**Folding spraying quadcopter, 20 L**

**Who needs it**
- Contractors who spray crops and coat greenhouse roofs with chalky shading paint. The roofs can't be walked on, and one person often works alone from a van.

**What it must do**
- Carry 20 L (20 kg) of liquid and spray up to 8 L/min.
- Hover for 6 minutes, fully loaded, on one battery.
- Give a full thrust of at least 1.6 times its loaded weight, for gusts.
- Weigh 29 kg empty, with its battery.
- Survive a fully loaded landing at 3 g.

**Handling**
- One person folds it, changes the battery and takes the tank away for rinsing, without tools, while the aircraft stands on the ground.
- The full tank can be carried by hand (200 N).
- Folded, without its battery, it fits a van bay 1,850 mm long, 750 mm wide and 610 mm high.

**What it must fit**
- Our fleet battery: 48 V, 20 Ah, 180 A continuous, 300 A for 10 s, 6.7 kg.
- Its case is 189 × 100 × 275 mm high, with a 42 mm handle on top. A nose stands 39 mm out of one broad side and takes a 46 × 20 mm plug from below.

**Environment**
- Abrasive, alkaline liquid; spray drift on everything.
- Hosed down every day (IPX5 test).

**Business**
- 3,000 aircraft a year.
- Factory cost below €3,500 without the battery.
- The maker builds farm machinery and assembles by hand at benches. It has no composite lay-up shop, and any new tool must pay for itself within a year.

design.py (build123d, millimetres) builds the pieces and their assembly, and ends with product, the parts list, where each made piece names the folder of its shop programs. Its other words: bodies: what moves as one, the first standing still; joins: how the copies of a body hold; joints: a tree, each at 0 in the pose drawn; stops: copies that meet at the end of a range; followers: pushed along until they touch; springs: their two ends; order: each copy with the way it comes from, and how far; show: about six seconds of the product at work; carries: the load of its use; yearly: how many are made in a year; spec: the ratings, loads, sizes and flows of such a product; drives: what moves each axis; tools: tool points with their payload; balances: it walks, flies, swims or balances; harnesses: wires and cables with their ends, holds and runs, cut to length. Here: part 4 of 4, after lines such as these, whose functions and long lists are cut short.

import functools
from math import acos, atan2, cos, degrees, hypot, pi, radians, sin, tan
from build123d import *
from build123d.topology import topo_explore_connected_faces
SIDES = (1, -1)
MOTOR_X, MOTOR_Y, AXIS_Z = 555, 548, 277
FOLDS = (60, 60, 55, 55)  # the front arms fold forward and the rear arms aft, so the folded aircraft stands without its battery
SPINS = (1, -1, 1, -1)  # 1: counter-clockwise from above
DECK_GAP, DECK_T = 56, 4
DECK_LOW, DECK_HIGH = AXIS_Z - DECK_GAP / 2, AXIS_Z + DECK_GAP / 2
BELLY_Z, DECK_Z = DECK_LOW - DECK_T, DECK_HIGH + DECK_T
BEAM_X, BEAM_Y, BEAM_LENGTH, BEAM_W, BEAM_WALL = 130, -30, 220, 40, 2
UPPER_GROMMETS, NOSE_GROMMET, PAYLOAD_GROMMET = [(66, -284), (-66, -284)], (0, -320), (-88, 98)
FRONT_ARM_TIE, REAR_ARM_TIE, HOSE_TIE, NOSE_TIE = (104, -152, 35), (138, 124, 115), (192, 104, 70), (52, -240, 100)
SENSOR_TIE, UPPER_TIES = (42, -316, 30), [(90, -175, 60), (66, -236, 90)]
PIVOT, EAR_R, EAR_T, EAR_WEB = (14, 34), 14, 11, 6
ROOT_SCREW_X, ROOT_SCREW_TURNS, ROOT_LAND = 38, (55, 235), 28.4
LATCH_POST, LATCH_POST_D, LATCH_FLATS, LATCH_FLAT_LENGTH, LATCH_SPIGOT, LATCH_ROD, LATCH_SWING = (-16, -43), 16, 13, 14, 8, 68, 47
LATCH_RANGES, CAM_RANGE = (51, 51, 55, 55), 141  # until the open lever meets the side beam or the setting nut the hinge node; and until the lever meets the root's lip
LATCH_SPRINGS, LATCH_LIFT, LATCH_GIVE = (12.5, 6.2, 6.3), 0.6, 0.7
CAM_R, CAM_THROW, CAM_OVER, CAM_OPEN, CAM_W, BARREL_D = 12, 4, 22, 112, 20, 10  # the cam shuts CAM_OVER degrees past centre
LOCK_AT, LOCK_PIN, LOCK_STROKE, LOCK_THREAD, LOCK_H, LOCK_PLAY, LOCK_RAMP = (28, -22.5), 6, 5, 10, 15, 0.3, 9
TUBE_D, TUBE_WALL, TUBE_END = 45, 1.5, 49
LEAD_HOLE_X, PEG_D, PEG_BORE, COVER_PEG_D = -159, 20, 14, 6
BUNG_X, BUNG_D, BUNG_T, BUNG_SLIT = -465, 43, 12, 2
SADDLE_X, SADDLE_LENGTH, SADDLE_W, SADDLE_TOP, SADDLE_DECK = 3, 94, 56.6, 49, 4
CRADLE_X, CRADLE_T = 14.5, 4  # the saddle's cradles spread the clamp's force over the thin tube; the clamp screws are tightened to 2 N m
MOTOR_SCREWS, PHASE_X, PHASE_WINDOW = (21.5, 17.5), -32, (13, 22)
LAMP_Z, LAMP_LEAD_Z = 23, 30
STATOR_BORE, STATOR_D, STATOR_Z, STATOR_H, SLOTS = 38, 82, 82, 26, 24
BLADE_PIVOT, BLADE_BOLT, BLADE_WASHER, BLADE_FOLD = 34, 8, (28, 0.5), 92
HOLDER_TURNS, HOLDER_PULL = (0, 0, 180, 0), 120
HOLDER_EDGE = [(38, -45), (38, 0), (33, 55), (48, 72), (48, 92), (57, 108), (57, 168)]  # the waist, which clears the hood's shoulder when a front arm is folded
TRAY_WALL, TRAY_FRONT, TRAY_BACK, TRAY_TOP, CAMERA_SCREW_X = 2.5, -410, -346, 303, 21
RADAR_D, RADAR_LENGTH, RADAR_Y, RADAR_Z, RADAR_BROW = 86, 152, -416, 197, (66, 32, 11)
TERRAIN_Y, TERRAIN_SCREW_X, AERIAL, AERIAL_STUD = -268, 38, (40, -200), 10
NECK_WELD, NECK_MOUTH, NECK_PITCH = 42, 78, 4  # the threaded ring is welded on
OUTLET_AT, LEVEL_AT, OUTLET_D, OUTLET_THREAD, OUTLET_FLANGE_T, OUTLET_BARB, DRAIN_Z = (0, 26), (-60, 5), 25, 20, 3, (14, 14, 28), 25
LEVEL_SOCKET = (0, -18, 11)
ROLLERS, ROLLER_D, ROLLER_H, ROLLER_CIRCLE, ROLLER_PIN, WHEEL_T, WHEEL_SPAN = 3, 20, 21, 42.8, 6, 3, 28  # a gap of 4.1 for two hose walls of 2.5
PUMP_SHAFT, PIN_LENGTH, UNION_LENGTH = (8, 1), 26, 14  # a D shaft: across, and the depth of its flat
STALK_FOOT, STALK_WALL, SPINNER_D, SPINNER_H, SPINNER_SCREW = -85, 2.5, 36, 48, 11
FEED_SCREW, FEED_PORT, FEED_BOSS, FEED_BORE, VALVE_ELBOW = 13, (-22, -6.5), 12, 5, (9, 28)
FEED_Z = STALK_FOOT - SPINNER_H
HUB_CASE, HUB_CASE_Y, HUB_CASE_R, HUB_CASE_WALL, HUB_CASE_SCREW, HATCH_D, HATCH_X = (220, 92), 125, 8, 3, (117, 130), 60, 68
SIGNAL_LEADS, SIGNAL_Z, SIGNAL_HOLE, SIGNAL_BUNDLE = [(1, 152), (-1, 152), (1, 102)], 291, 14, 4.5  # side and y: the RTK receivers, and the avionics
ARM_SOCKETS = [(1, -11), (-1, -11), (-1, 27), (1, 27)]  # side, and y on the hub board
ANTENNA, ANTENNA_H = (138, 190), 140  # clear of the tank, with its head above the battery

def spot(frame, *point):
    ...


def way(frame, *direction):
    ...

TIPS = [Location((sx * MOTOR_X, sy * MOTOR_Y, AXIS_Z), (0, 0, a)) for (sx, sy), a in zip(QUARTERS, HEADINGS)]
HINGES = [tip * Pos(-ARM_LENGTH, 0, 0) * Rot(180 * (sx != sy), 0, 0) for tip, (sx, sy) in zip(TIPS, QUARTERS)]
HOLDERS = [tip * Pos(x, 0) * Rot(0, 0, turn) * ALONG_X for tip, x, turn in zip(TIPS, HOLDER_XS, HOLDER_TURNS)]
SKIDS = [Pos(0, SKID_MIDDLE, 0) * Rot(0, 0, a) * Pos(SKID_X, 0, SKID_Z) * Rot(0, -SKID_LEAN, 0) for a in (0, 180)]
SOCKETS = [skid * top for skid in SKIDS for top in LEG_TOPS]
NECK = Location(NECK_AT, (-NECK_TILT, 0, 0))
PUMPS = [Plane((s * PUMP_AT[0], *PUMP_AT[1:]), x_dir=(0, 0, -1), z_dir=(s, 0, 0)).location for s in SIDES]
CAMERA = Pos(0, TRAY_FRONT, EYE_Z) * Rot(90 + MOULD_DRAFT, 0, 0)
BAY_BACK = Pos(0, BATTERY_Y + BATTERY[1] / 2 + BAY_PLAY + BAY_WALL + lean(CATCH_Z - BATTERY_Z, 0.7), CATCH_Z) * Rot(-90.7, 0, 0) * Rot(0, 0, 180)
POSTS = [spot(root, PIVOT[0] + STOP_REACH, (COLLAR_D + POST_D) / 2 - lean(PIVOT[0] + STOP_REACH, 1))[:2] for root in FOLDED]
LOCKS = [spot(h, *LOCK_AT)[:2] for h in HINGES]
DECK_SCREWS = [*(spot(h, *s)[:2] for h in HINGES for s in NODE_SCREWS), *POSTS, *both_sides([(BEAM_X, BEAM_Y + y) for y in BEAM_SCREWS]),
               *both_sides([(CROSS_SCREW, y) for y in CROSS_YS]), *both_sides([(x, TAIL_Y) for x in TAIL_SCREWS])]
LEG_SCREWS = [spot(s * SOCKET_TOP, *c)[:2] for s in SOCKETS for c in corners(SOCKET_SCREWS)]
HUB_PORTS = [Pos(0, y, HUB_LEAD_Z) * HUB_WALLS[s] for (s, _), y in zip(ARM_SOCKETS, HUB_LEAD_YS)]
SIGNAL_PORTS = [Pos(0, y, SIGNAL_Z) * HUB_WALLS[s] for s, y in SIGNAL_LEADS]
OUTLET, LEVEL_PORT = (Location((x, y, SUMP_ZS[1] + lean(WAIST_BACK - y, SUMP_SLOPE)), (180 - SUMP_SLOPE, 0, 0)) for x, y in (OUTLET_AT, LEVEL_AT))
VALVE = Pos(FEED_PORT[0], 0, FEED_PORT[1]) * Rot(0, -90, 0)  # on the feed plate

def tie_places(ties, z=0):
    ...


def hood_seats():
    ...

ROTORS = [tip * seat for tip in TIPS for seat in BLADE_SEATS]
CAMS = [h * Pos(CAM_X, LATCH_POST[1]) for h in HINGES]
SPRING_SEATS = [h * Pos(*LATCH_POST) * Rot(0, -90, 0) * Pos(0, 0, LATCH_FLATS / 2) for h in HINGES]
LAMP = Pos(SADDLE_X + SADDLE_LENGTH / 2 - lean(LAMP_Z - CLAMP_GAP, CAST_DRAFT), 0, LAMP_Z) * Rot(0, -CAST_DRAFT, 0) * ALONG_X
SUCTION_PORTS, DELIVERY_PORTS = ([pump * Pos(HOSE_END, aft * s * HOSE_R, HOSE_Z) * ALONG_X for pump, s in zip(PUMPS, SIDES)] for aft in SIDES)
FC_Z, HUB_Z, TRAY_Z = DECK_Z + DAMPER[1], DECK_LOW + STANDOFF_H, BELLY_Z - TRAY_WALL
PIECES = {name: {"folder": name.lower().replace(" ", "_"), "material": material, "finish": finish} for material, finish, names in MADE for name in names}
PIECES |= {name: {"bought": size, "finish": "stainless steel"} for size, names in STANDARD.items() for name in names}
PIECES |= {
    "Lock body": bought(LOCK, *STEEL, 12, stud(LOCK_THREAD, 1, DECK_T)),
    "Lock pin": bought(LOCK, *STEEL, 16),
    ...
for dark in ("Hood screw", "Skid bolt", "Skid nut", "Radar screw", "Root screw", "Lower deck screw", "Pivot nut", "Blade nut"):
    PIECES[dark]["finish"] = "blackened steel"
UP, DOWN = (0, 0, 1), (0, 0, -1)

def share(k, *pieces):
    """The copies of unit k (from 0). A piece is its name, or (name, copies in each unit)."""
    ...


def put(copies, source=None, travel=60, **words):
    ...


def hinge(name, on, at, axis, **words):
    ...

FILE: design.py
def unlatched(n):
    """Arm n ready to fold, with its blades still in their holder."""
    return {f"cam {n}": CAM_OPEN, f"latch {n}": LATCH_SWING, f"lock {n}": LOCK_STROKE, f"holder {n}.slide": 0, f"holder {n}.turn": 0}


bodies, joins, joints, stops, drives, followers, latch_springs = {"frame": []}, [], [], [], [], [], []
skid_steps, arm_steps, propeller_steps, pump_steps = [], [], [], []

for k, (tip, root) in enumerate(zip(TIPS, HINGES)):
    n, rear = k + 1, k >= 2
    out, left, right, inward = way(tip, 1, 0, 0), way(tip, 0, 1, 0), way(tip, 0, -1, 0), way(tip, -1, 0, 0)
    arm, rotor, latch, rod, cam, lock, holder = (f"{kind} {n}" for kind in ("arm", "rotor", "latch", "rod", "cam", "lock", "holder"))
    holder_off = {f"{holder}.slide": HOLDER_PULL, f"{holder}.turn": 180}  # it is pulled off and carried away
    outer, inner, bushes = share(k, ("Bearing outer ring", 2)), share(k, ("Bearing inner ring", 2)), share(k, ("Pivot bush", 2))
    spacers, plates, washers = share(k, ("Hub spacer", 2)), share(k, ("Hub plate", 2)), share(k, ("Friction washer", 4))
    blades, blade_bushes, springs = share(k // 2, ("Blade CCW" if SPINS[k] > 0 else "Blade CW", 2)), share(k, ("Blade bush", 2)), share(k, ("Blade disc spring", 2))

    bodies[arm] = outer + bushes + share(k, "Arm root", "Arm tube", "Tube plug", "Lead bung", ("Root screw", 2), "Motor saddle", "Clamp cap", ("Clamp screw", 4), ("Belly screw", 4), "Mount cover left", "Mount cover right",
                                         ("Cover screw", 4), "Tip guard", "Arm lamp", "Controller case", ("Thermal pad", 2), "Controller board", ("Controller board screw", 4),
                                         "Controller cover left", "Controller cover right", ("Controller cover screw", 4), "Motor base", ("Motor screw", 4), "Stator",
                                         "Wear plate", ("Wear plate screw", 2), "Tube grommet", "Potting")
    bodies[rotor] = inner + spacers + plates + washers + springs + share(k, "Magnet ring", "Motor bell", "Motor shaft", "Wave washer", "Retainer washer", "Retainer screw", ("Hub screw", 4), ("Blade bolt", 2), ("Blade nut", 2))
    bodies[latch], bodies[rod] = share(k, "Latch post", "Latch disc springs"), share(k, "Latch rod", "Latch lock nut", "Latch setting nut", "Barrel nut")
    bodies[cam], bodies[lock], bodies[holder] = share(k, "Cam lever"), share(k, "Lock pin"), share(k, "Blade holder")
    joints += [hinge(latch, "frame", spot(root, *LATCH_POST), way(root, *DOWN), range=[0, LATCH_RANGES[k]], after={cam: CAM_OPEN}),
               {"name": rod, "type": "slide", "on": latch, "moves": rod, "at": spot(root, *LATCH_POST), "axis": out, "range": [-LATCH_LIFT, LATCH_GIVE]},
               hinge(cam, rod, spot(CAMS[k], 0, 0), way(root, *DOWN), range=[0, CAM_RANGE]),
               hinge(arm, "frame", spot(root, *PIVOT), way(root, *UP), range=[0, FOLDS[k]], after=unlatched(n),
                     holds_by=share(k, "Lock pin", "Arm root")),  # lock and cam hold it spread; folded, the detent does
               {"name": lock, "type": "slide", "on": "frame", "moves": lock, "at": (*LOCKS[k], DECK_Z), "axis": UP, "range": [0, LOCK_STROKE]},
               hinge(rotor, arm, spot(tip, 0, 0, STATOR_Z), (0, 0, SPINS[k]), after=holder_off),
               {"name": holder, "type": "turn-slide", "on": arm, "moves": holder, "at": spot(HOLDERS[k], 0, (HOLDER_EDGE[-1][1] - AXIS_Z) / 2), "axis": way(HOLDERS[k], 1, 0, 0), "about": left,
                "range": {"slide": [0, HOLDER_PULL], "turn": [0, 180]}, "after": {f"{holder}.slide": HOLDER_PULL}, "loose": True}]
    stops += [{"joint": arm, "at": 0, "between": share(k, "Arm root", "Hinge node")}, {"joint": arm, "at": FOLDS[k], "between": share(k, "Arm root", "Deck post")},
              {"joint": cam, "at": 0, "between": share(k, "Cam lever", "Arm tube")}, {"joint": rod, "at": -LATCH_LIFT, "between": share(k, "Latch lock nut", "Latch post")}]
    followers.append({"joint": rod, "between": share(k, "Cam lever", "Wear plate"), "toward": -1})
    latch_springs.append({"copy": f"Latch disc springs-{n}", "from": [latch, spot(SPRING_SEATS[k], 0, 0)], "to": [rod, spot(SPRING_SEATS[k], 0, 0, LATCH_SPRINGS[2])]})
    drives.append({"joint": rotor, "by": share(k, "Stator", "Magnet ring"), "rated": 5.5, "peak": 11, "speed": 20400})
    for j, (letter, side) in enumerate(zip("ab", SIDES)):
        bodies[f"blade {n}{letter}"] = [blades[j], blade_bushes[j]]
        joints.append(hinge(f"blade {n}{letter}", rotor, spot(ROTORS[2 * k + j], 0, 0), (0, 0, -side), range=[0, 2 * BLADE_FOLD], after=holder_off, holds_by=[washers[2 * j], blades[j]]))
    joins += [*([bush, f"Arm root-{n}", "press"] for bush in bushes), *([r, f"Motor base-{n}", "press"] for r in outer),
              *([r, f"Motor shaft-{n}", "press"] for r in inner),  # a push fit, on which the wave washer can still preload the balls
              [*share(k, "Retainer screw", "Motor shaft"), "glue"], [*share(k, "Latch rod", "Barrel nut"), "glue"],
              *([screw, f"Motor bell-{n}", "glue"] for screw in share(k, ("Hub screw", 4))),  # threadlocker, as on every screw in tapped metal; only these are listed
              [*share(k, "Motor shaft", "Motor bell"), "press"], [*share(k, "Magnet ring", "Motor bell"), "glue"], [*share(k, "Stator", "Motor base"), "glue"],
              [*share(k, "Arm tube", "Arm root"), "glue"], [*share(k, "Tube plug", "Arm tube"), "press"], [*share(k, "Lead bung", "Arm tube"), "press"],
              [*share(k, "Clamp cap", "Arm tube"), "clamp"], [*share(k, "Arm lamp", "Motor saddle"), "glue"],
              *([filling, f"Controller case-{n}", "glue"] for filling in share(k, ("Thermal pad", 2), "Potting")), *([*pair, "press"] for pair in zip(blade_bushes, blades))]

    if rear:
        a = k - 2
        bodies[arm] += share(a, "Atomiser stalk", "Atomiser motor", ("Stalk screw", 2), "Feed plate", ("Feed screw", 2), "Drip valve")
        bodies[f"disc {a + 1}"] = share(a, "Atomiser shaft", "Atomiser disc", "Disc nut")
        joints.append(hinge(f"disc {a + 1}", arm, spot(tip, 0, 0, FEED_Z + 6), UP))
        drives.append({"joint": f"disc {a + 1}", "by": share(a, "Atomiser motor", "Atomiser shaft"), "rated": 0.15, "peak": 0.3, "speed": 96000})
        belly = [{"group": f"atomiser {a + 1}", "steps": [put(share(a, "Feed plate")), put(share(a, "Drip valve"), inward), put(share(a, "Atomiser motor", "Atomiser shaft"), UP), put(share(a, ("Feed screw", 2)), DOWN),
                                                           put(share(a, "Atomiser disc"), DOWN), put(share(a, "Disc nut"), DOWN), put(share(a, "Atomiser stalk"), UP), put(share(a, ("Stalk screw", 2)), UP, 90)]},
                 put(f"@atomiser {a + 1}", DOWN)]
    else:
        bodies[arm] += share(k, "Belly plate")
        belly = [put(share(k, "Belly plate"), DOWN)]

    cover_screws = share(k, ("Cover screw", 4), ("Controller cover screw", 4))
    arm_steps += [
        {"group": f"bell {n}", "steps": [put(share(k, "Motor bell")), put(share(k, "Motor shaft"), UP, 90), put(share(k, "Magnet ring"), DOWN), put(share(k, "Wave washer"), DOWN)]},
        {"group": f"motor {n}", "steps": [put(share(k, "Motor base")), put([outer[0], inner[0]], DOWN), put([outer[1], inner[1]], UP), put(share(k, "Stator"), UP), put(f"@bell {n}", UP, 80),
                                          put(share(k, "Retainer washer"), DOWN), put(share(k, "Retainer screw"), DOWN), put(share(k, "Motor saddle"), DOWN), put(share(k, ("Motor screw", 4)), DOWN, 70)]},
        {"group": f"controller {n}", "steps": [put(share(k, "Controller case")), put(share(k, ("Thermal pad", 2)), DOWN), put(share(k, "Controller board"), DOWN), put(share(k, ("Controller board screw", 4)), DOWN),
                                               put(share(k, "Potting"), in_place="poured")]},
        {"group": f"lever {n}", "steps": [put(share(k, "Cam lever")), put(share(k, "Barrel nut"), UP), put(share(k, "Latch rod"), inward)]},
        {"group": f"whole arm {n}", "steps": [
            put(share(k, "Arm root")), put(bushes[0], way(root, *UP)), put(bushes[1], way(root, *DOWN)), put(share(k, "Wear plate"), out), put(share(k, ("Wear plate screw", 2)), out),
            put(share(k, "Arm tube"), out), put(share(k, "Tube grommet"), UP),
            *(put(screw, way(root * Rot(turn, 0, 0), *UP)) for screw, turn in zip(share(k, ("Root screw", 2)), ROOT_SCREW_TURNS)),
            put(f"@controller {n}", UP), put(share(k, "Lead bung"), inward, 100),
            put(f"@motor {n}", UP), put(share(k, "Clamp cap"), DOWN), put(share(k, ("Clamp screw", 4)), DOWN), *belly, put(share(k, ("Belly screw", 4)), DOWN, 20), put(share(k, "Tube plug"), out), put(share(k, "Arm lamp"), out),
            put(share(k, "Tip guard"), out), put(share(k, "Controller cover left"), left), put(share(k, "Controller cover right"), right),
            put(share(k, "Mount cover left"), left), put(share(k, "Mount cover right"), right), put(cover_screws[0:2] + cover_screws[4:6], left), put(cover_screws[2:4] + cover_screws[6:8], right),
            put(f"@lever {n}", path=[way(root, 3, 0, 0), way(root, 0, -40, 0)]), *(put(share(k, name), inward) for name in ("Latch lock nut", "Latch post", "Latch disc springs", "Latch setting nut"))]},
        put(f"@whole arm {n}", path=[(0, 0, 5), way(root, 2, 0, 0), (0, 0, 80)]), put(share(k, "Pivot sleeve"), UP, 80)]
    propeller_steps += [
        *({"group": f"bushed {blade}", "steps": [put(blade), put(bush, UP)]} for blade, bush in zip(blades, blade_bushes)),
        {"group": f"propeller {n}", "steps": [put(plates[0]), put(springs, UP), put([spacers[1], *washers[0::2]], UP), *(put(f"@bushed {blade}", UP) for blade in blades[::-SPINS[k]]), put(washers[1::2], UP), put(plates[1], UP),
                                              put(share(k, ("Blade bolt", 2)), UP), put(share(k, ("Blade nut", 2)), DOWN)]},
        put(spacers[0], UP), put(f"@propeller {n}", UP), put(share(k, ("Hub screw", 4)), UP), put(share(k, "Blade holder"), way(HOLDERS[k], 1, 0, 0), HOLDER_PULL)]

for k, pump in enumerate(PUMPS):
    name, out, wheels, pins = f"pump {k + 1}", way(pump, *UP), share(k, ("Pump wheel", 2)), share(k, ("Roller pin", ROLLERS))
    rollers, bearings, unions = share(k, ("Pump roller", ROLLERS)), share(k, ("Roller bearing", 2 * ROLLERS)), share(k, "Hose union", "Delivery union")
    bodies[name] = wheels + pins + rollers + bearings + share(k, "Pump motor shaft")  # the rollers also turn freely on their bearings
    joints.append(hinge(name, "frame", spot(pump, 0, 0), (1, 0, 0)))  # in both pumps the rollers run from the suction port, aft, over the top to the delivery port
    drives.append({"joint": name, "by": share(k, "Pump motor", "Pump motor shaft"), "rated": 1.1, "peak": 2.5, "speed": 3300})
    joins += [[wheel, f"Pump motor shaft-{k + 1}", "press"] for wheel in wheels]
    joins += [[union, f"Pump hose-{k + 1}", "press"] for union in unions] + [[bearing, rollers[j // 2], "press"] for j, bearing in enumerate(bearings)]
    pump_steps += [put(share(k, "Pump motor", "Pump motor shaft"), path=[way(pump, 0, 0, -34), (0, 0, -80)]), put(share(k, "Pump body"), out, 36), put(share(k, ("Pump screw", 4)), out, 45),
                   *({"group": f"whole {roller}", "steps": [put(roller), put(bearings[2 * j], way(pump, *DOWN)), put(bearings[2 * j + 1], out)]} for j, roller in enumerate(rollers)),
                   {"group": f"rollers {k + 1}", "steps": [put(wheels[0]), put(pins, out), *(put(f"@whole {roller}", out) for roller in rollers), put(wheels[1], out)]},
                   put(f"@rollers {k + 1}", out, 36), put(share(k, "Pump hose"), in_place="threaded"), put(unions, DOWN, 25),
                   put(share(k, "Pump lid"), out, 20), put(share(k, ("Pump lid screw", 4)), out, 20)]

for k in range(len(SKIDS)):
    steps = [put(share(k, "Skid")), put(share(k, ("Skid foot", 2)), along=f"Skid-{k + 1}")]
    for j in (2 * k, 2 * k + 1):
        steps += [put(share(j, name), way(SOCKETS[j], *side)) for name, side in (("Leg socket", UP), ("Skid bolt", (0, -1, 0)), ("Skid nut", (0, 1, 0)))]
    skid_steps += [{"group": f"skid {k + 1}", "steps": steps}, put(f"@skid {k + 1}", DOWN)]

standoffs, flanges = share(0, ("Standoff", 4)), share(0, ("Outlet flange", 2))
joins += [[s, "Rear lower deck-1", "press"] for s in standoffs]
joins += [[*share(k, "Beam nut", "Side beam"), "crimp"] for k in range(2)] + [[f"Skid foot-{k + 1}", f"Skid-{k // 2 + 1}", "press"] for k in range(4)]
joins += [[f"Tank pad-{k + 1}", "Front upper deck-1" if k < 2 else "Rear upper deck-1", "glue"] for k in range(4)]
joins += [["Hub gasket-1", "Rear lower deck-1", "glue"], ["Hub gasket-2", "Rear upper deck-1", "glue"], ["Cowl gasket-1", "Front upper deck-1", "glue"]]  # self-adhesive
joins += [[port, "Tank-1", "weld"] for port in [*flanges, "Neck ring-1"]] + [["Battery connector-1", "Hub board-1", "solder"], ["Battery-1", "Battery catch-1", "snap"]]

FORWARD, BACK, NECK_WAY, SUMP_WAY = (0, -1, 0), (0, 1, 0), way(NECK, *UP), way(OUTLET, *UP)
order = [
    put(["Front lower deck-1", "Rear lower deck-1"]), put(standoffs, DOWN), put("Grommet-1", DOWN), put("Hub gasket-1", UP),
    put(share(0, ("Side beam", 2), ("Cross beam", 2), "Tail beam", ("Hinge node", 4), ("Deck post", len(POSTS))), UP), put(share(0, ("Lower deck screw", len(DECK_SCREWS))), DOWN),
    *(put(share(k, "Beam nut"), (s, 0, 0)) for k, s in enumerate(SIDES)), *(put(share(k, "Hinge grommet"), way(root, 1, 0, 0), 20) for k, root in enumerate(HINGES)),
    *skid_steps, put(share(0, ("Leg screw", len(LEG_SCREWS))), UP), put("Pump bracket-1", DOWN), put(share(0, ("Bracket screw", 4)), DOWN), *pump_steps,
    {"group": "hub", "steps": [put("Hub board-1"), put("Battery connector-1", UP)]}, put("@hub", UP), put(share(0, ("Hub board screw", 2), ("Connector screw", 2)), UP, 90),
    put("Hub case-1", UP, 100), put(share(0, ("Hub case screw", 2)), UP), put("Deck grommet-1", DOWN, 15),
    put(share(0, ("Radio aerial", 2)), DOWN), put(share(0, ("Aerial nut", 2)), UP), *arm_steps, *(put(share(k, "Hub grommet"), way(port, *UP), 15) for k, port in enumerate(HUB_PORTS)),
    {"group": "front deck", "steps": [put("Front upper deck-1"), put(share(0, ("Damper", 4), "Cowl gasket"), UP), put(share(0, ("Fold detent", 2), "Cowl breather"), DOWN),
                                      *(put(share(k, "Lock body", "Lock pin"), UP) for k in (0, 1))]}, put("@front deck", UP),
    {"group": "rear deck", "steps": [put("Rear upper deck-1"), put(share(0, ("RTK antenna", 2), "Connector collar"), UP), put(share(1, ("Aerial nut", 2), ("Fold detent", 2), "Hub gasket"), DOWN),
                                     *(put(share(k, "Lock body", "Lock pin"), UP) for k in (2, 3))]}, put("@rear deck", UP),
    put(share(0, ("Upper deck screw", len(DECK_SCREWS)), ("Pivot bolt", 4)), UP, 90), put(share(0, ("Pivot nut", 4), "Terrain radar"), DOWN, 25), put(share(0, ("Terrain screw", 2)), DOWN),
    {"group": "tray", "steps": [put("Nose tray-1"), put("Camera-1", way(CAMERA, *DOWN)), put(share(0, ("Camera screw", 2)), way(CAMERA, *UP))]}, put("@tray", FORWARD, 80),
    put("Radar bracket-1", DOWN), put(share(0, ("Tray screw", 4)), DOWN), put("Obstacle radar-1", DOWN, 100), *(put(share(k, ("Radar screw", 2)), (s, 0, 0)) for k, s in enumerate(SIDES)),
    put("Flight board-1", UP), put(["Deck grommet-2", "Deck grommet-3"], UP, 15), *(put(share(k, "Signal grommet"), way(port, *UP), 15) for k, port in enumerate(SIGNAL_PORTS)),
    put("Flight case-1", UP), put(share(0, ("Flight case screw", 4)), UP), put("Cowl-1", UP), put(share(0, ("Cowl screw", 4)), UP, 20),
    put("Hood-1", FORWARD, 220), *(put(share(k, "Hood screw"), way(seat, *UP), 20) for k, seat in enumerate(hood_seats())),
    {"group": "tank", "steps": [put("Tank-1"), put(flanges, SUMP_WAY), put("Neck ring-1", NECK_WAY), put(["Tank outlet-1", "Level sensor-1"], SUMP_WAY), put("Drain plug-1", SUMP_WAY)]},
    put(share(0, ("Tank pad", 4)), UP), put("@tank", UP, 300), *(put(share(k, "Tank screw"), (s, 0, 0)) for k, s in enumerate(SIDES)), put(share(0, ("Hatch plug", 2)), UP, 15),
    {"group": "cap", "steps": [put("Filler cap-1"), put("Cap vent-1", NECK_WAY), put("Cap seal-1", way(NECK, *DOWN))]}, put("@cap", NECK_WAY),
    {"group": "bay", "steps": [put("Battery bay-1"), put("Battery catch-1", BACK), put(share(0, ("Catch screw", 2)), way(BAY_BACK, *DOWN), 30)]}, put("@bay", UP, 200),
    put(share(0, ("Battery guide", 2)), UP), put(share(0, ("Bay screw", 4)), UP), put("Battery-1", UP, 200),
    *propeller_steps,
]


# ---------------------------------------------------------------- wiring and hoses

# Rails
#   VBAT    48 V, 152 A   battery (its own switch, precharge, fuse and cut-off: the stop) -> battery connector -> hub board -> an XT90 and two AWG10 leads for each arm,
#                         34 A in front and 40 A behind; these are the currents of a loaded hover at full spray, and full thrust draws twice as much for some seconds
#   PUMP_V  48 V, 3.4 A   VBAT through hub fuse F1 -> both pumps
#   SPIN_V  48 V, 6 A     VBAT through the controller's fuse F1 -> that arm's atomiser
#   +12VA   12 V, 0.3 A   1 A hub converter behind fuse F2 -> flight board; RTK receivers and level sensor, each behind a fuse
#   +12VB   12 V, 0.7 A   1 A hub converter behind fuse F3 -> flight board; radars and camera, each behind a fuse
#   +12V    12 V, 0.2 A   made on each controller for its gates and lamp
#   +3V3    3.3 V, 0.3 A  made on the flight board, from either 12 V rail, and on each controller
# Loads
#   rotor motors      bridge on the controller board, sensorless; "Phases" and "Motor leads"; commanded over ROTOR_CAN, which reaches nothing else
#   lamps             Q7 on the controller board; "Lamp"
#   atomisers         their own drivers, with PWM from the controller board and a tacho line back; "Atomiser"
#   pumps, level      their own drivers on the payload's CAN; "Spray module", one plug
#   radars, camera    the payload's CAN at the flight board; "Nose sensors". RTK receivers and battery: the same bus at the hub board
# Both buses run at 500 kbit/s, which bears the arms' branches. A driver stops when the flight board's heartbeat on its bus ends.


def socket(board, ref, **words):
    return {"board": board, "ref": ref, **words}


def lead(copy, at, out, by="lead", **words):
    return {"on": copy, "by": by, "at": at, "out": out, **words}


def breakout(at, along):
    return {"at": at, "along": along}


def deck_tie(tie, side, z):
    place = tie_places([tie], z)[side < 0]
    return {"tie": f"{'Front' if tie[1] < BEAM_Y else 'Rear'} {'upper' if z > AXIS_Z else 'lower'} deck-1", "at": spot(place, 0, 0), "along": way(place, 1, 0, 0)}


def sealed(copy, frame, t):
    """The hold of a grommet in a wall of that thickness."""
    return {"by": copy, "at": spot(frame, 0, 0, t / 2), "along": way(frame, *UP), "after": copy}


def cowl_hold(k, aside):
    return sealed(f"Deck grommet-{k + 2}", Pos(*UPPER_GROMMETS[k], DECK_HIGH) * Pos(aside, 0), DECK_T)


def bus_cores(rail, amps, pins=(1, 2, 3, 4)):
    """Supply, return and the CAN pair, from a board's socket to a unit."""
    cores = zip((rail, "GND", "CANH", "CANL"), pins, ("red", "black", "yellow", "green"), (amps, amps, 0.05, 0.05))
    return [[net, str(pin), str(k), colour, load] for k, (net, pin, colour, load) in enumerate(cores, 1)]


def bus_wires(start, end, *bus):
    return [[net, f"{start}.{a}", f"{end}.{b}", f"AWG{22 if load > 1 else 26} silicone {colour}", load] for net, a, b, colour, load in bus_cores(*bus)]


def harness(name, after, ends, runs, **words):
    return {"name": name, "after": after, "ends": ends, "runs": runs, **words}


def twisted(*via):
    return {"via": via, "cover": "twisted"}


def braided(*via):
    return {"via": via, "cover": "braid"}


HUB, FLIGHT = "Hub board-1", "Flight board-1"
PHASE_COLOURS, BULLETS = {"A": "yellow", "B": "blue", "C": "black"}, (-60, 0, 27.5)
harnesses = []

for k, (tip, root, (s, _)) in enumerate(zip(TIPS, HINGES, ARM_SOCKETS)):
    n, rear, board, out, inward = k + 1, k >= 2, f"Controller board-{k + 1}", way(tip, 1, 0, 0), way(tip, -1, 0, 0)
    holds = {"tube": {"by": f"Lead bung-{n}", "at": spot(tip, BUNG_X, 0), "along": out}, "deck": deck_tie(REAR_ARM_TIE if rear else FRONT_ARM_TIE, s, DECK_LOW + 5.5),
             "wall": sealed(f"Hub grommet-{n}", HUB_PORTS[k], HUB_CASE_WALL)}
    in_frame = [44] if rear else [300, (s * BEAM_X, -110, AXIS_Z - 14), (s * (BEAM_X + 8), 70, AXIS_Z - 14)]
    amps, row = 40 if rear else 34, way(tip, 0, -1, 0)
    bullets = {"by": "bullet", "row": row, "pitch": 7, "amps": 80, "mm2": 6}  # 5.5 mm gold bullets in sealing sleeves
    phases = [[f"PHASE_{phase}", f"a.{pin}", f"b.{pin}", f"AWG10 silicone {colour}", 40] for pin, (phase, colour) in enumerate(PHASE_COLOURS.items(), 1)]
    harnesses += [
        harness(f"Arm {n}", f"@whole arm {n}", {"esc": socket(board, "J1", after=board), "esc can": socket(board, "J3", after=board), "hub": socket(HUB, f"J{n + 1}"), "hub can": socket(HUB, f"J{n + 5}")},
                [["esc", 345, spot(tip, LEAD_HOLE_X - 25, 0, -3), "tube"], ["esc can", 335, spot(tip, LEAD_HOLE_X - 8, 0, 22), spot(tip, LEAD_HOLE_X - 35, 0, 7), "tube"],
                 braided("tube", 190 if rear else 210, spot(root, 30, 0), spot(root, -20, 0), "deck"), braided("deck", *in_frame, "wall"), ["wall", 23, "hub"], ["wall", 82 if rear else 75, (s * 70, 132, AXIS_Z + 5), "hub can"]],
                holds=holds, wires=[["VBAT", "hub.2", "esc.1", "AWG10 silicone red", amps], ["GND", "hub.1", "esc.2", "AWG10 silicone black", amps]],
                cables=[{"kind": "2x0.14 twisted pair silicone", "d": 2.2, "from": "hub can", "to": "esc can", "cores": [["ROTOR_CANH", "1", "1", "yellow", 0.05], ["ROTOR_CANL", "2", "2", "green", 0.05]]}]),
        harness(f"Phases {n}", f"@controller {n}", {"a": socket(board, "J2", after=board), "b": lead(f"Arm tube-{n}", spot(tip, *BULLETS), inward, mates=f"Motor leads {n}.a", **bullets)},
                [["a", 38, "b"]], wires=phases),
        harness(f"Motor leads {n}", f"@motor {n}", {"a": lead(f"Arm tube-{n}", spot(tip, *BULLETS), out, mates=f"Phases {n}.b", **bullets),
                                                    "b": lead(f"Stator-{n}", spot(tip, PHASE_X, 0, STATOR_Z - 4), DOWN, row=row, pitch=6)},
                [braided("a", 62, spot(tip, PHASE_X, 0, SADDLE_TOP), "b")], wires=phases),
        harness(f"Lamp {n}", f"@controller {n}", {"esc": socket(board, "J4", after=board), "lamp": lead(f"Arm lamp-{n}", spot(tip * LAMP, 0, LAMP_LEAD_Z - LAMP_Z), inward, "M5 2")},
                [["esc", 120, spot(tip, -60, 11.5, 23), spot(tip, -35, 11, 23), spot(tip, -CRADLE_X, 0, LAMP_LEAD_Z - 2), "lamp"]],
                wires=[["+12V", "esc.1", "lamp.1", "AWG26 silicone red", 0.1], ["LAMP", "esc.2", "lamp.2", "AWG26 silicone black", 0.1]])]
    if rear:
        a, side, valve = k - 1, int(s < 0), tip * Pos(0, 0, FEED_Z) * VALVE
        ties = {f"tie {j}": {"tie": f"Arm tube-{n}", "at": spot(tip, x, -s * (TUBE_D / 2 + 4.2)), "along": out} for j, x in enumerate((-400, -310, -235), 1)}
        spin = [("SPIN_V", "AWG20 silicone red", 6), ("GND", "AWG20 silicone black", 6), ("SPIN_PWM", "AWG26 silicone white", 0.01), ("SPIN_TACHO", "AWG26 silicone blue", 0.01)]
        harnesses += [
            harness(f"Atomiser {a}", f"Clamp cap-{n}", {"esc": socket(board, "J5", after=board), "motor": lead(f"Atomiser motor-{a}", spot(tip, 0, 0, STALK_FOOT), UP, "push-pull 4", amps=7)},
                    [twisted("esc", 245, spot(tip, LEAD_HOLE_X - 3, 7, 22), spot(tip, -135, 6, 5), spot(tip, -15, 0, 0), spot(tip, 0, 0, -25), "motor")],
                    wires=[[net, f"esc.{pin}", f"motor.{pin}", wire, load] for pin, (net, wire, load) in enumerate(spin, 1)]),
            harness(f"Delivery hose {a}", "@tank",
                    {"pump": lead(f"Delivery union-{side + 1}", spot(DELIVERY_PORTS[side], 0, 0, UNION_LENGTH), DOWN, "fitting"), "valve": lead(f"Drip valve-{a}", spot(valve, VALVE_ELBOW[1], 0, VALVE_ELBOW[0]), UP, "fitting")},
                    [["pump", 250, (s * 150, 88, 102), (s * 178, 60, 180), "deck", 230, spot(root, 30, 0)[:2] + (BELLY_Z - 30,), "tie 1", 91, "tie 2", 76, "tie 3", 255, spot(tip, -120, -s * 25, -45), "valve"]],
                    holds=ties | {"deck": deck_tie(HOSE_TIE, s, BELLY_Z - 4.2)}, cables=[{"kind": "black PU hose 8x5", "d": 8, "from": "pump", "to": "valve"}])]

for k, s in enumerate(SIDES):
    n, (barb_x, barb_z, reach) = k + 1, OUTLET_BARB
    harnesses += [
        harness(f"Suction hose {n}", "@tank",
                {"tank": lead("Tank outlet-1", spot(OUTLET, s * barb_x, -reach, barb_z), way(OUTLET, *FORWARD), "fitting"), "pump": lead(f"Hose union-{n}", spot(SUCTION_PORTS[k], 0, 0, UNION_LENGTH), DOWN, "fitting")},
                [["tank", 220, "pump"]], cables=[{"kind": "black PU hose 12x9", "d": 12, "from": "tank", "to": "pump"}]),
        harness(f"RTK {n}", "@rear deck", {"hub": socket(HUB, f"J{n + 11}"), "rtk": lead(f"RTK antenna-{n}", (s * ANTENNA[0], ANTENNA[1], DECK_Z - AERIAL_STUD), DOWN)},
                [["hub", 100, "wall", 68, "rtk"]], holds={"wall": sealed(f"Signal grommet-{n}", SIGNAL_PORTS[k], HUB_CASE_WALL)},
                cables=[{"kind": "4x0.14 twisted pair cable", "d": 4, "from": "hub", "to": "rtk", "cores": bus_cores(f"RTK{n}_V", 0.07)}]),
        harness(f"Aerial {n}", FLIGHT, {"board": socket(FLIGHT, f"J{n + 4}", exit=(s, 0, 0)), "aerial": lead(f"Radio aerial-{n}", (s * AERIAL[0], AERIAL[1], BELLY_Z + AERIAL_STUD), UP)},
                [["board", (150, 165)[k], (s * 45, -274, FC_Z + 14), (s * (UPPER_GROMMETS[0][0] - 2.3), UPPER_GROMMETS[0][1], DECK_Z), "deck", 50, "aerial"]], holds={"deck": deck_tie(NOSE_TIE, s, DECK_LOW + 1)},
                cables=[{"kind": "coax", "d": 1.13, "from": "board", "to": "aerial"}])]

AVIONICS = [("+12VA", "AWG24 silicone red", 0.15), ("GND", "AWG24 silicone black", 0.15), ("+12VB", "AWG24 silicone orange", 0.7), ("GND", "AWG24 silicone black", 0.7),
            *((net, f"AWG26 silicone {colour}", 0.05) for net, colour in (("ROTOR_CANH", "white"), ("ROTOR_CANL", "blue"), ("CANH", "yellow"), ("CANL", "green")))]
NOSE_SENSORS = [("Obstacle radar", (0, RADAR_Y + 62, RADAR_Z + 8), BACK, [105, (*NOSE_GROMMET, BELLY_Z)], 0.35),
                ("Terrain radar", (0, TERRAIN_Y - 24.3, BELLY_Z - 11), FORWARD, [85, (*NOSE_GROMMET, BELLY_Z)], 0.13), ("Camera", spot(CAMERA, 0, 0, -TRAY_WALL - 16), BACK, [105], 0.17)]
ends, runs, wires = {}, [twisted("cowl", 80, "deck")], []
for n, (unit, start, out, tail, amps) in enumerate(NOSE_SENSORS, 1):
    ends |= {f"board {n}": socket(FLIGHT, f"J{n + 1}", keyed="label"), f"unit {n}": lead(f"{unit}-1", start, out)}
    runs += [twisted(f"board {n}", 68, "cowl"), twisted("deck", *tail, f"unit {n}")]
    wires += bus_wires(f"board {n}", f"unit {n}", f"SENSOR{n}_V", amps)

harnesses += [
    harness("Nose sensors", FLIGHT, ends, runs, holds={"cowl": cowl_hold(1, -0.6), "deck": deck_tie(SENSOR_TIE, -1, DECK_LOW + 3)}, wires=wires),
    harness("Avionics", FLIGHT, {"hub": socket(HUB, "J10", fitted_in_place=True), "board": socket(FLIGHT, "J1")},
            [twisted("hub", 75, "wall", 310, (BEAM_X, 60, SIGNAL_Z), (BEAM_X - 6, -120, SIGNAL_Z), "beam", 70, "nose", 60, "cowl", 70, "board")],
            holds={"wall": sealed("Signal grommet-3", SIGNAL_PORTS[2], HUB_CASE_WALL), "cowl": cowl_hold(0, 0.6), **{name: deck_tie(tie, 1, DECK_HIGH - 2.5) for name, tie in zip(("beam", "nose"), UPPER_TIES)}},
            wires=[[net, f"hub.{pin}", f"board.{pin}", wire, load] for pin, (net, wire, load) in enumerate(AVIONICS, 1)]),
    harness("Spray module", "Hub case-1",
            {"hub": socket(HUB, "J11"), "level": lead("Level sensor-1", spot(LEVEL_PORT, *LEVEL_SOCKET), way(LEVEL_PORT, *FORWARD), "M8 4", after="Tank screw-2"),
             **{f"pump {k + 1}": lead(f"Pump motor-{k + 1}", spot(pump, 21, 0, -70), DOWN) for k, pump in enumerate(PUMPS)}},
            [twisted("hub", 70, "deck"), braided("deck", 80, "fork"), twisted("fork", 135, "pump 1"), twisted("fork", 65, "pump 2"), twisted("fork", 165, "level")],
            holds={"deck": sealed("Deck grommet-1", Pos(*PAYLOAD_GROMMET, BELLY_Z), DECK_T), "fork": breakout((-70, 102, 175), (0.3, 0.1, -1))},
            wires=bus_wires("hub", "pump 1", "PUMP_V", 1.7, (1, 7, 4, 10)) + bus_wires("hub", "pump 2", "PUMP_V", 1.7, (2, 8, 5, 11)) + bus_wires("hub", "level", "LEVEL_V", 0.02, (3, 9, 6, 12)))]


def every(kind, value, count=4, motion=""):
    return {f"{kind} {n + 1}{motion}": value for n in range(count)}


product = {
    "name": "Agricultural spraying quadcopter, 20 L",
    "yearly": 3000,
    "pieces": PIECES,
    "bodies": bodies,
    "joins": joins,
    "joints": joints,
    "stops": stops,
    "drives": drives,
    "followers": followers,
    "springs": latch_springs,
    "tools": [{"on": "Tank-1", "at": (0, -55, DECK_Z), "payload_kg": 20}],
    "balances": True,
    "carries": [{"on": ["Tank-1"], "newtons": 200}],
    "harnesses": harnesses,
    "order": order,
    "show": [
        {"move": every("cam", CAM_OPEN), "seconds": 0.3},
        {"move": every("latch", LATCH_SWING) | every("lock", LOCK_STROKE), "seconds": 0.2},
        {"move": {f"arm {k + 1}": fold for k, fold in enumerate(FOLDS)}, "seconds": 1},
        {"move": every("arm", 0), "seconds": 1},
        {"move": every("latch", 0) | every("lock", 0), "seconds": 0.2},
        {"move": every("cam", 0), "seconds": 0.3},
        {"move": every("holder", HOLDER_PULL, motion=".slide"), "seconds": 0.3},
        {"move": every("holder", 180, motion=".turn"), "seconds": 0.5},
        {"move": {name: BLADE_FOLD for name in bodies if name.startswith("blade")}, "seconds": 0.7},
        {"move": every("rotor", 1800) | every("pump", 720, 2) | every("disc", 2880, 2), "seconds": 3, "steady": True},
    ],
    "spec": {
        "grams": 29000,
        "size": [None, None, 555],
        "volts": 48,
        "loads": [{"on": f"Motor base-{n}", "newtons": 230, "way": UP} for n in (1, 4)],  # peak thrust of a front and of a rear rotor; in flight all four lift together against the inertia
        "flows": [{"of": "water", "bar": 0.05, "in": spot(NECK, 0, 0, NECK_WELD), "out": spot(OUTLET, OUTLET_BARB[0], 2 - OUTLET_BARB[2], OUTLET_BARB[1])}],
    },
}
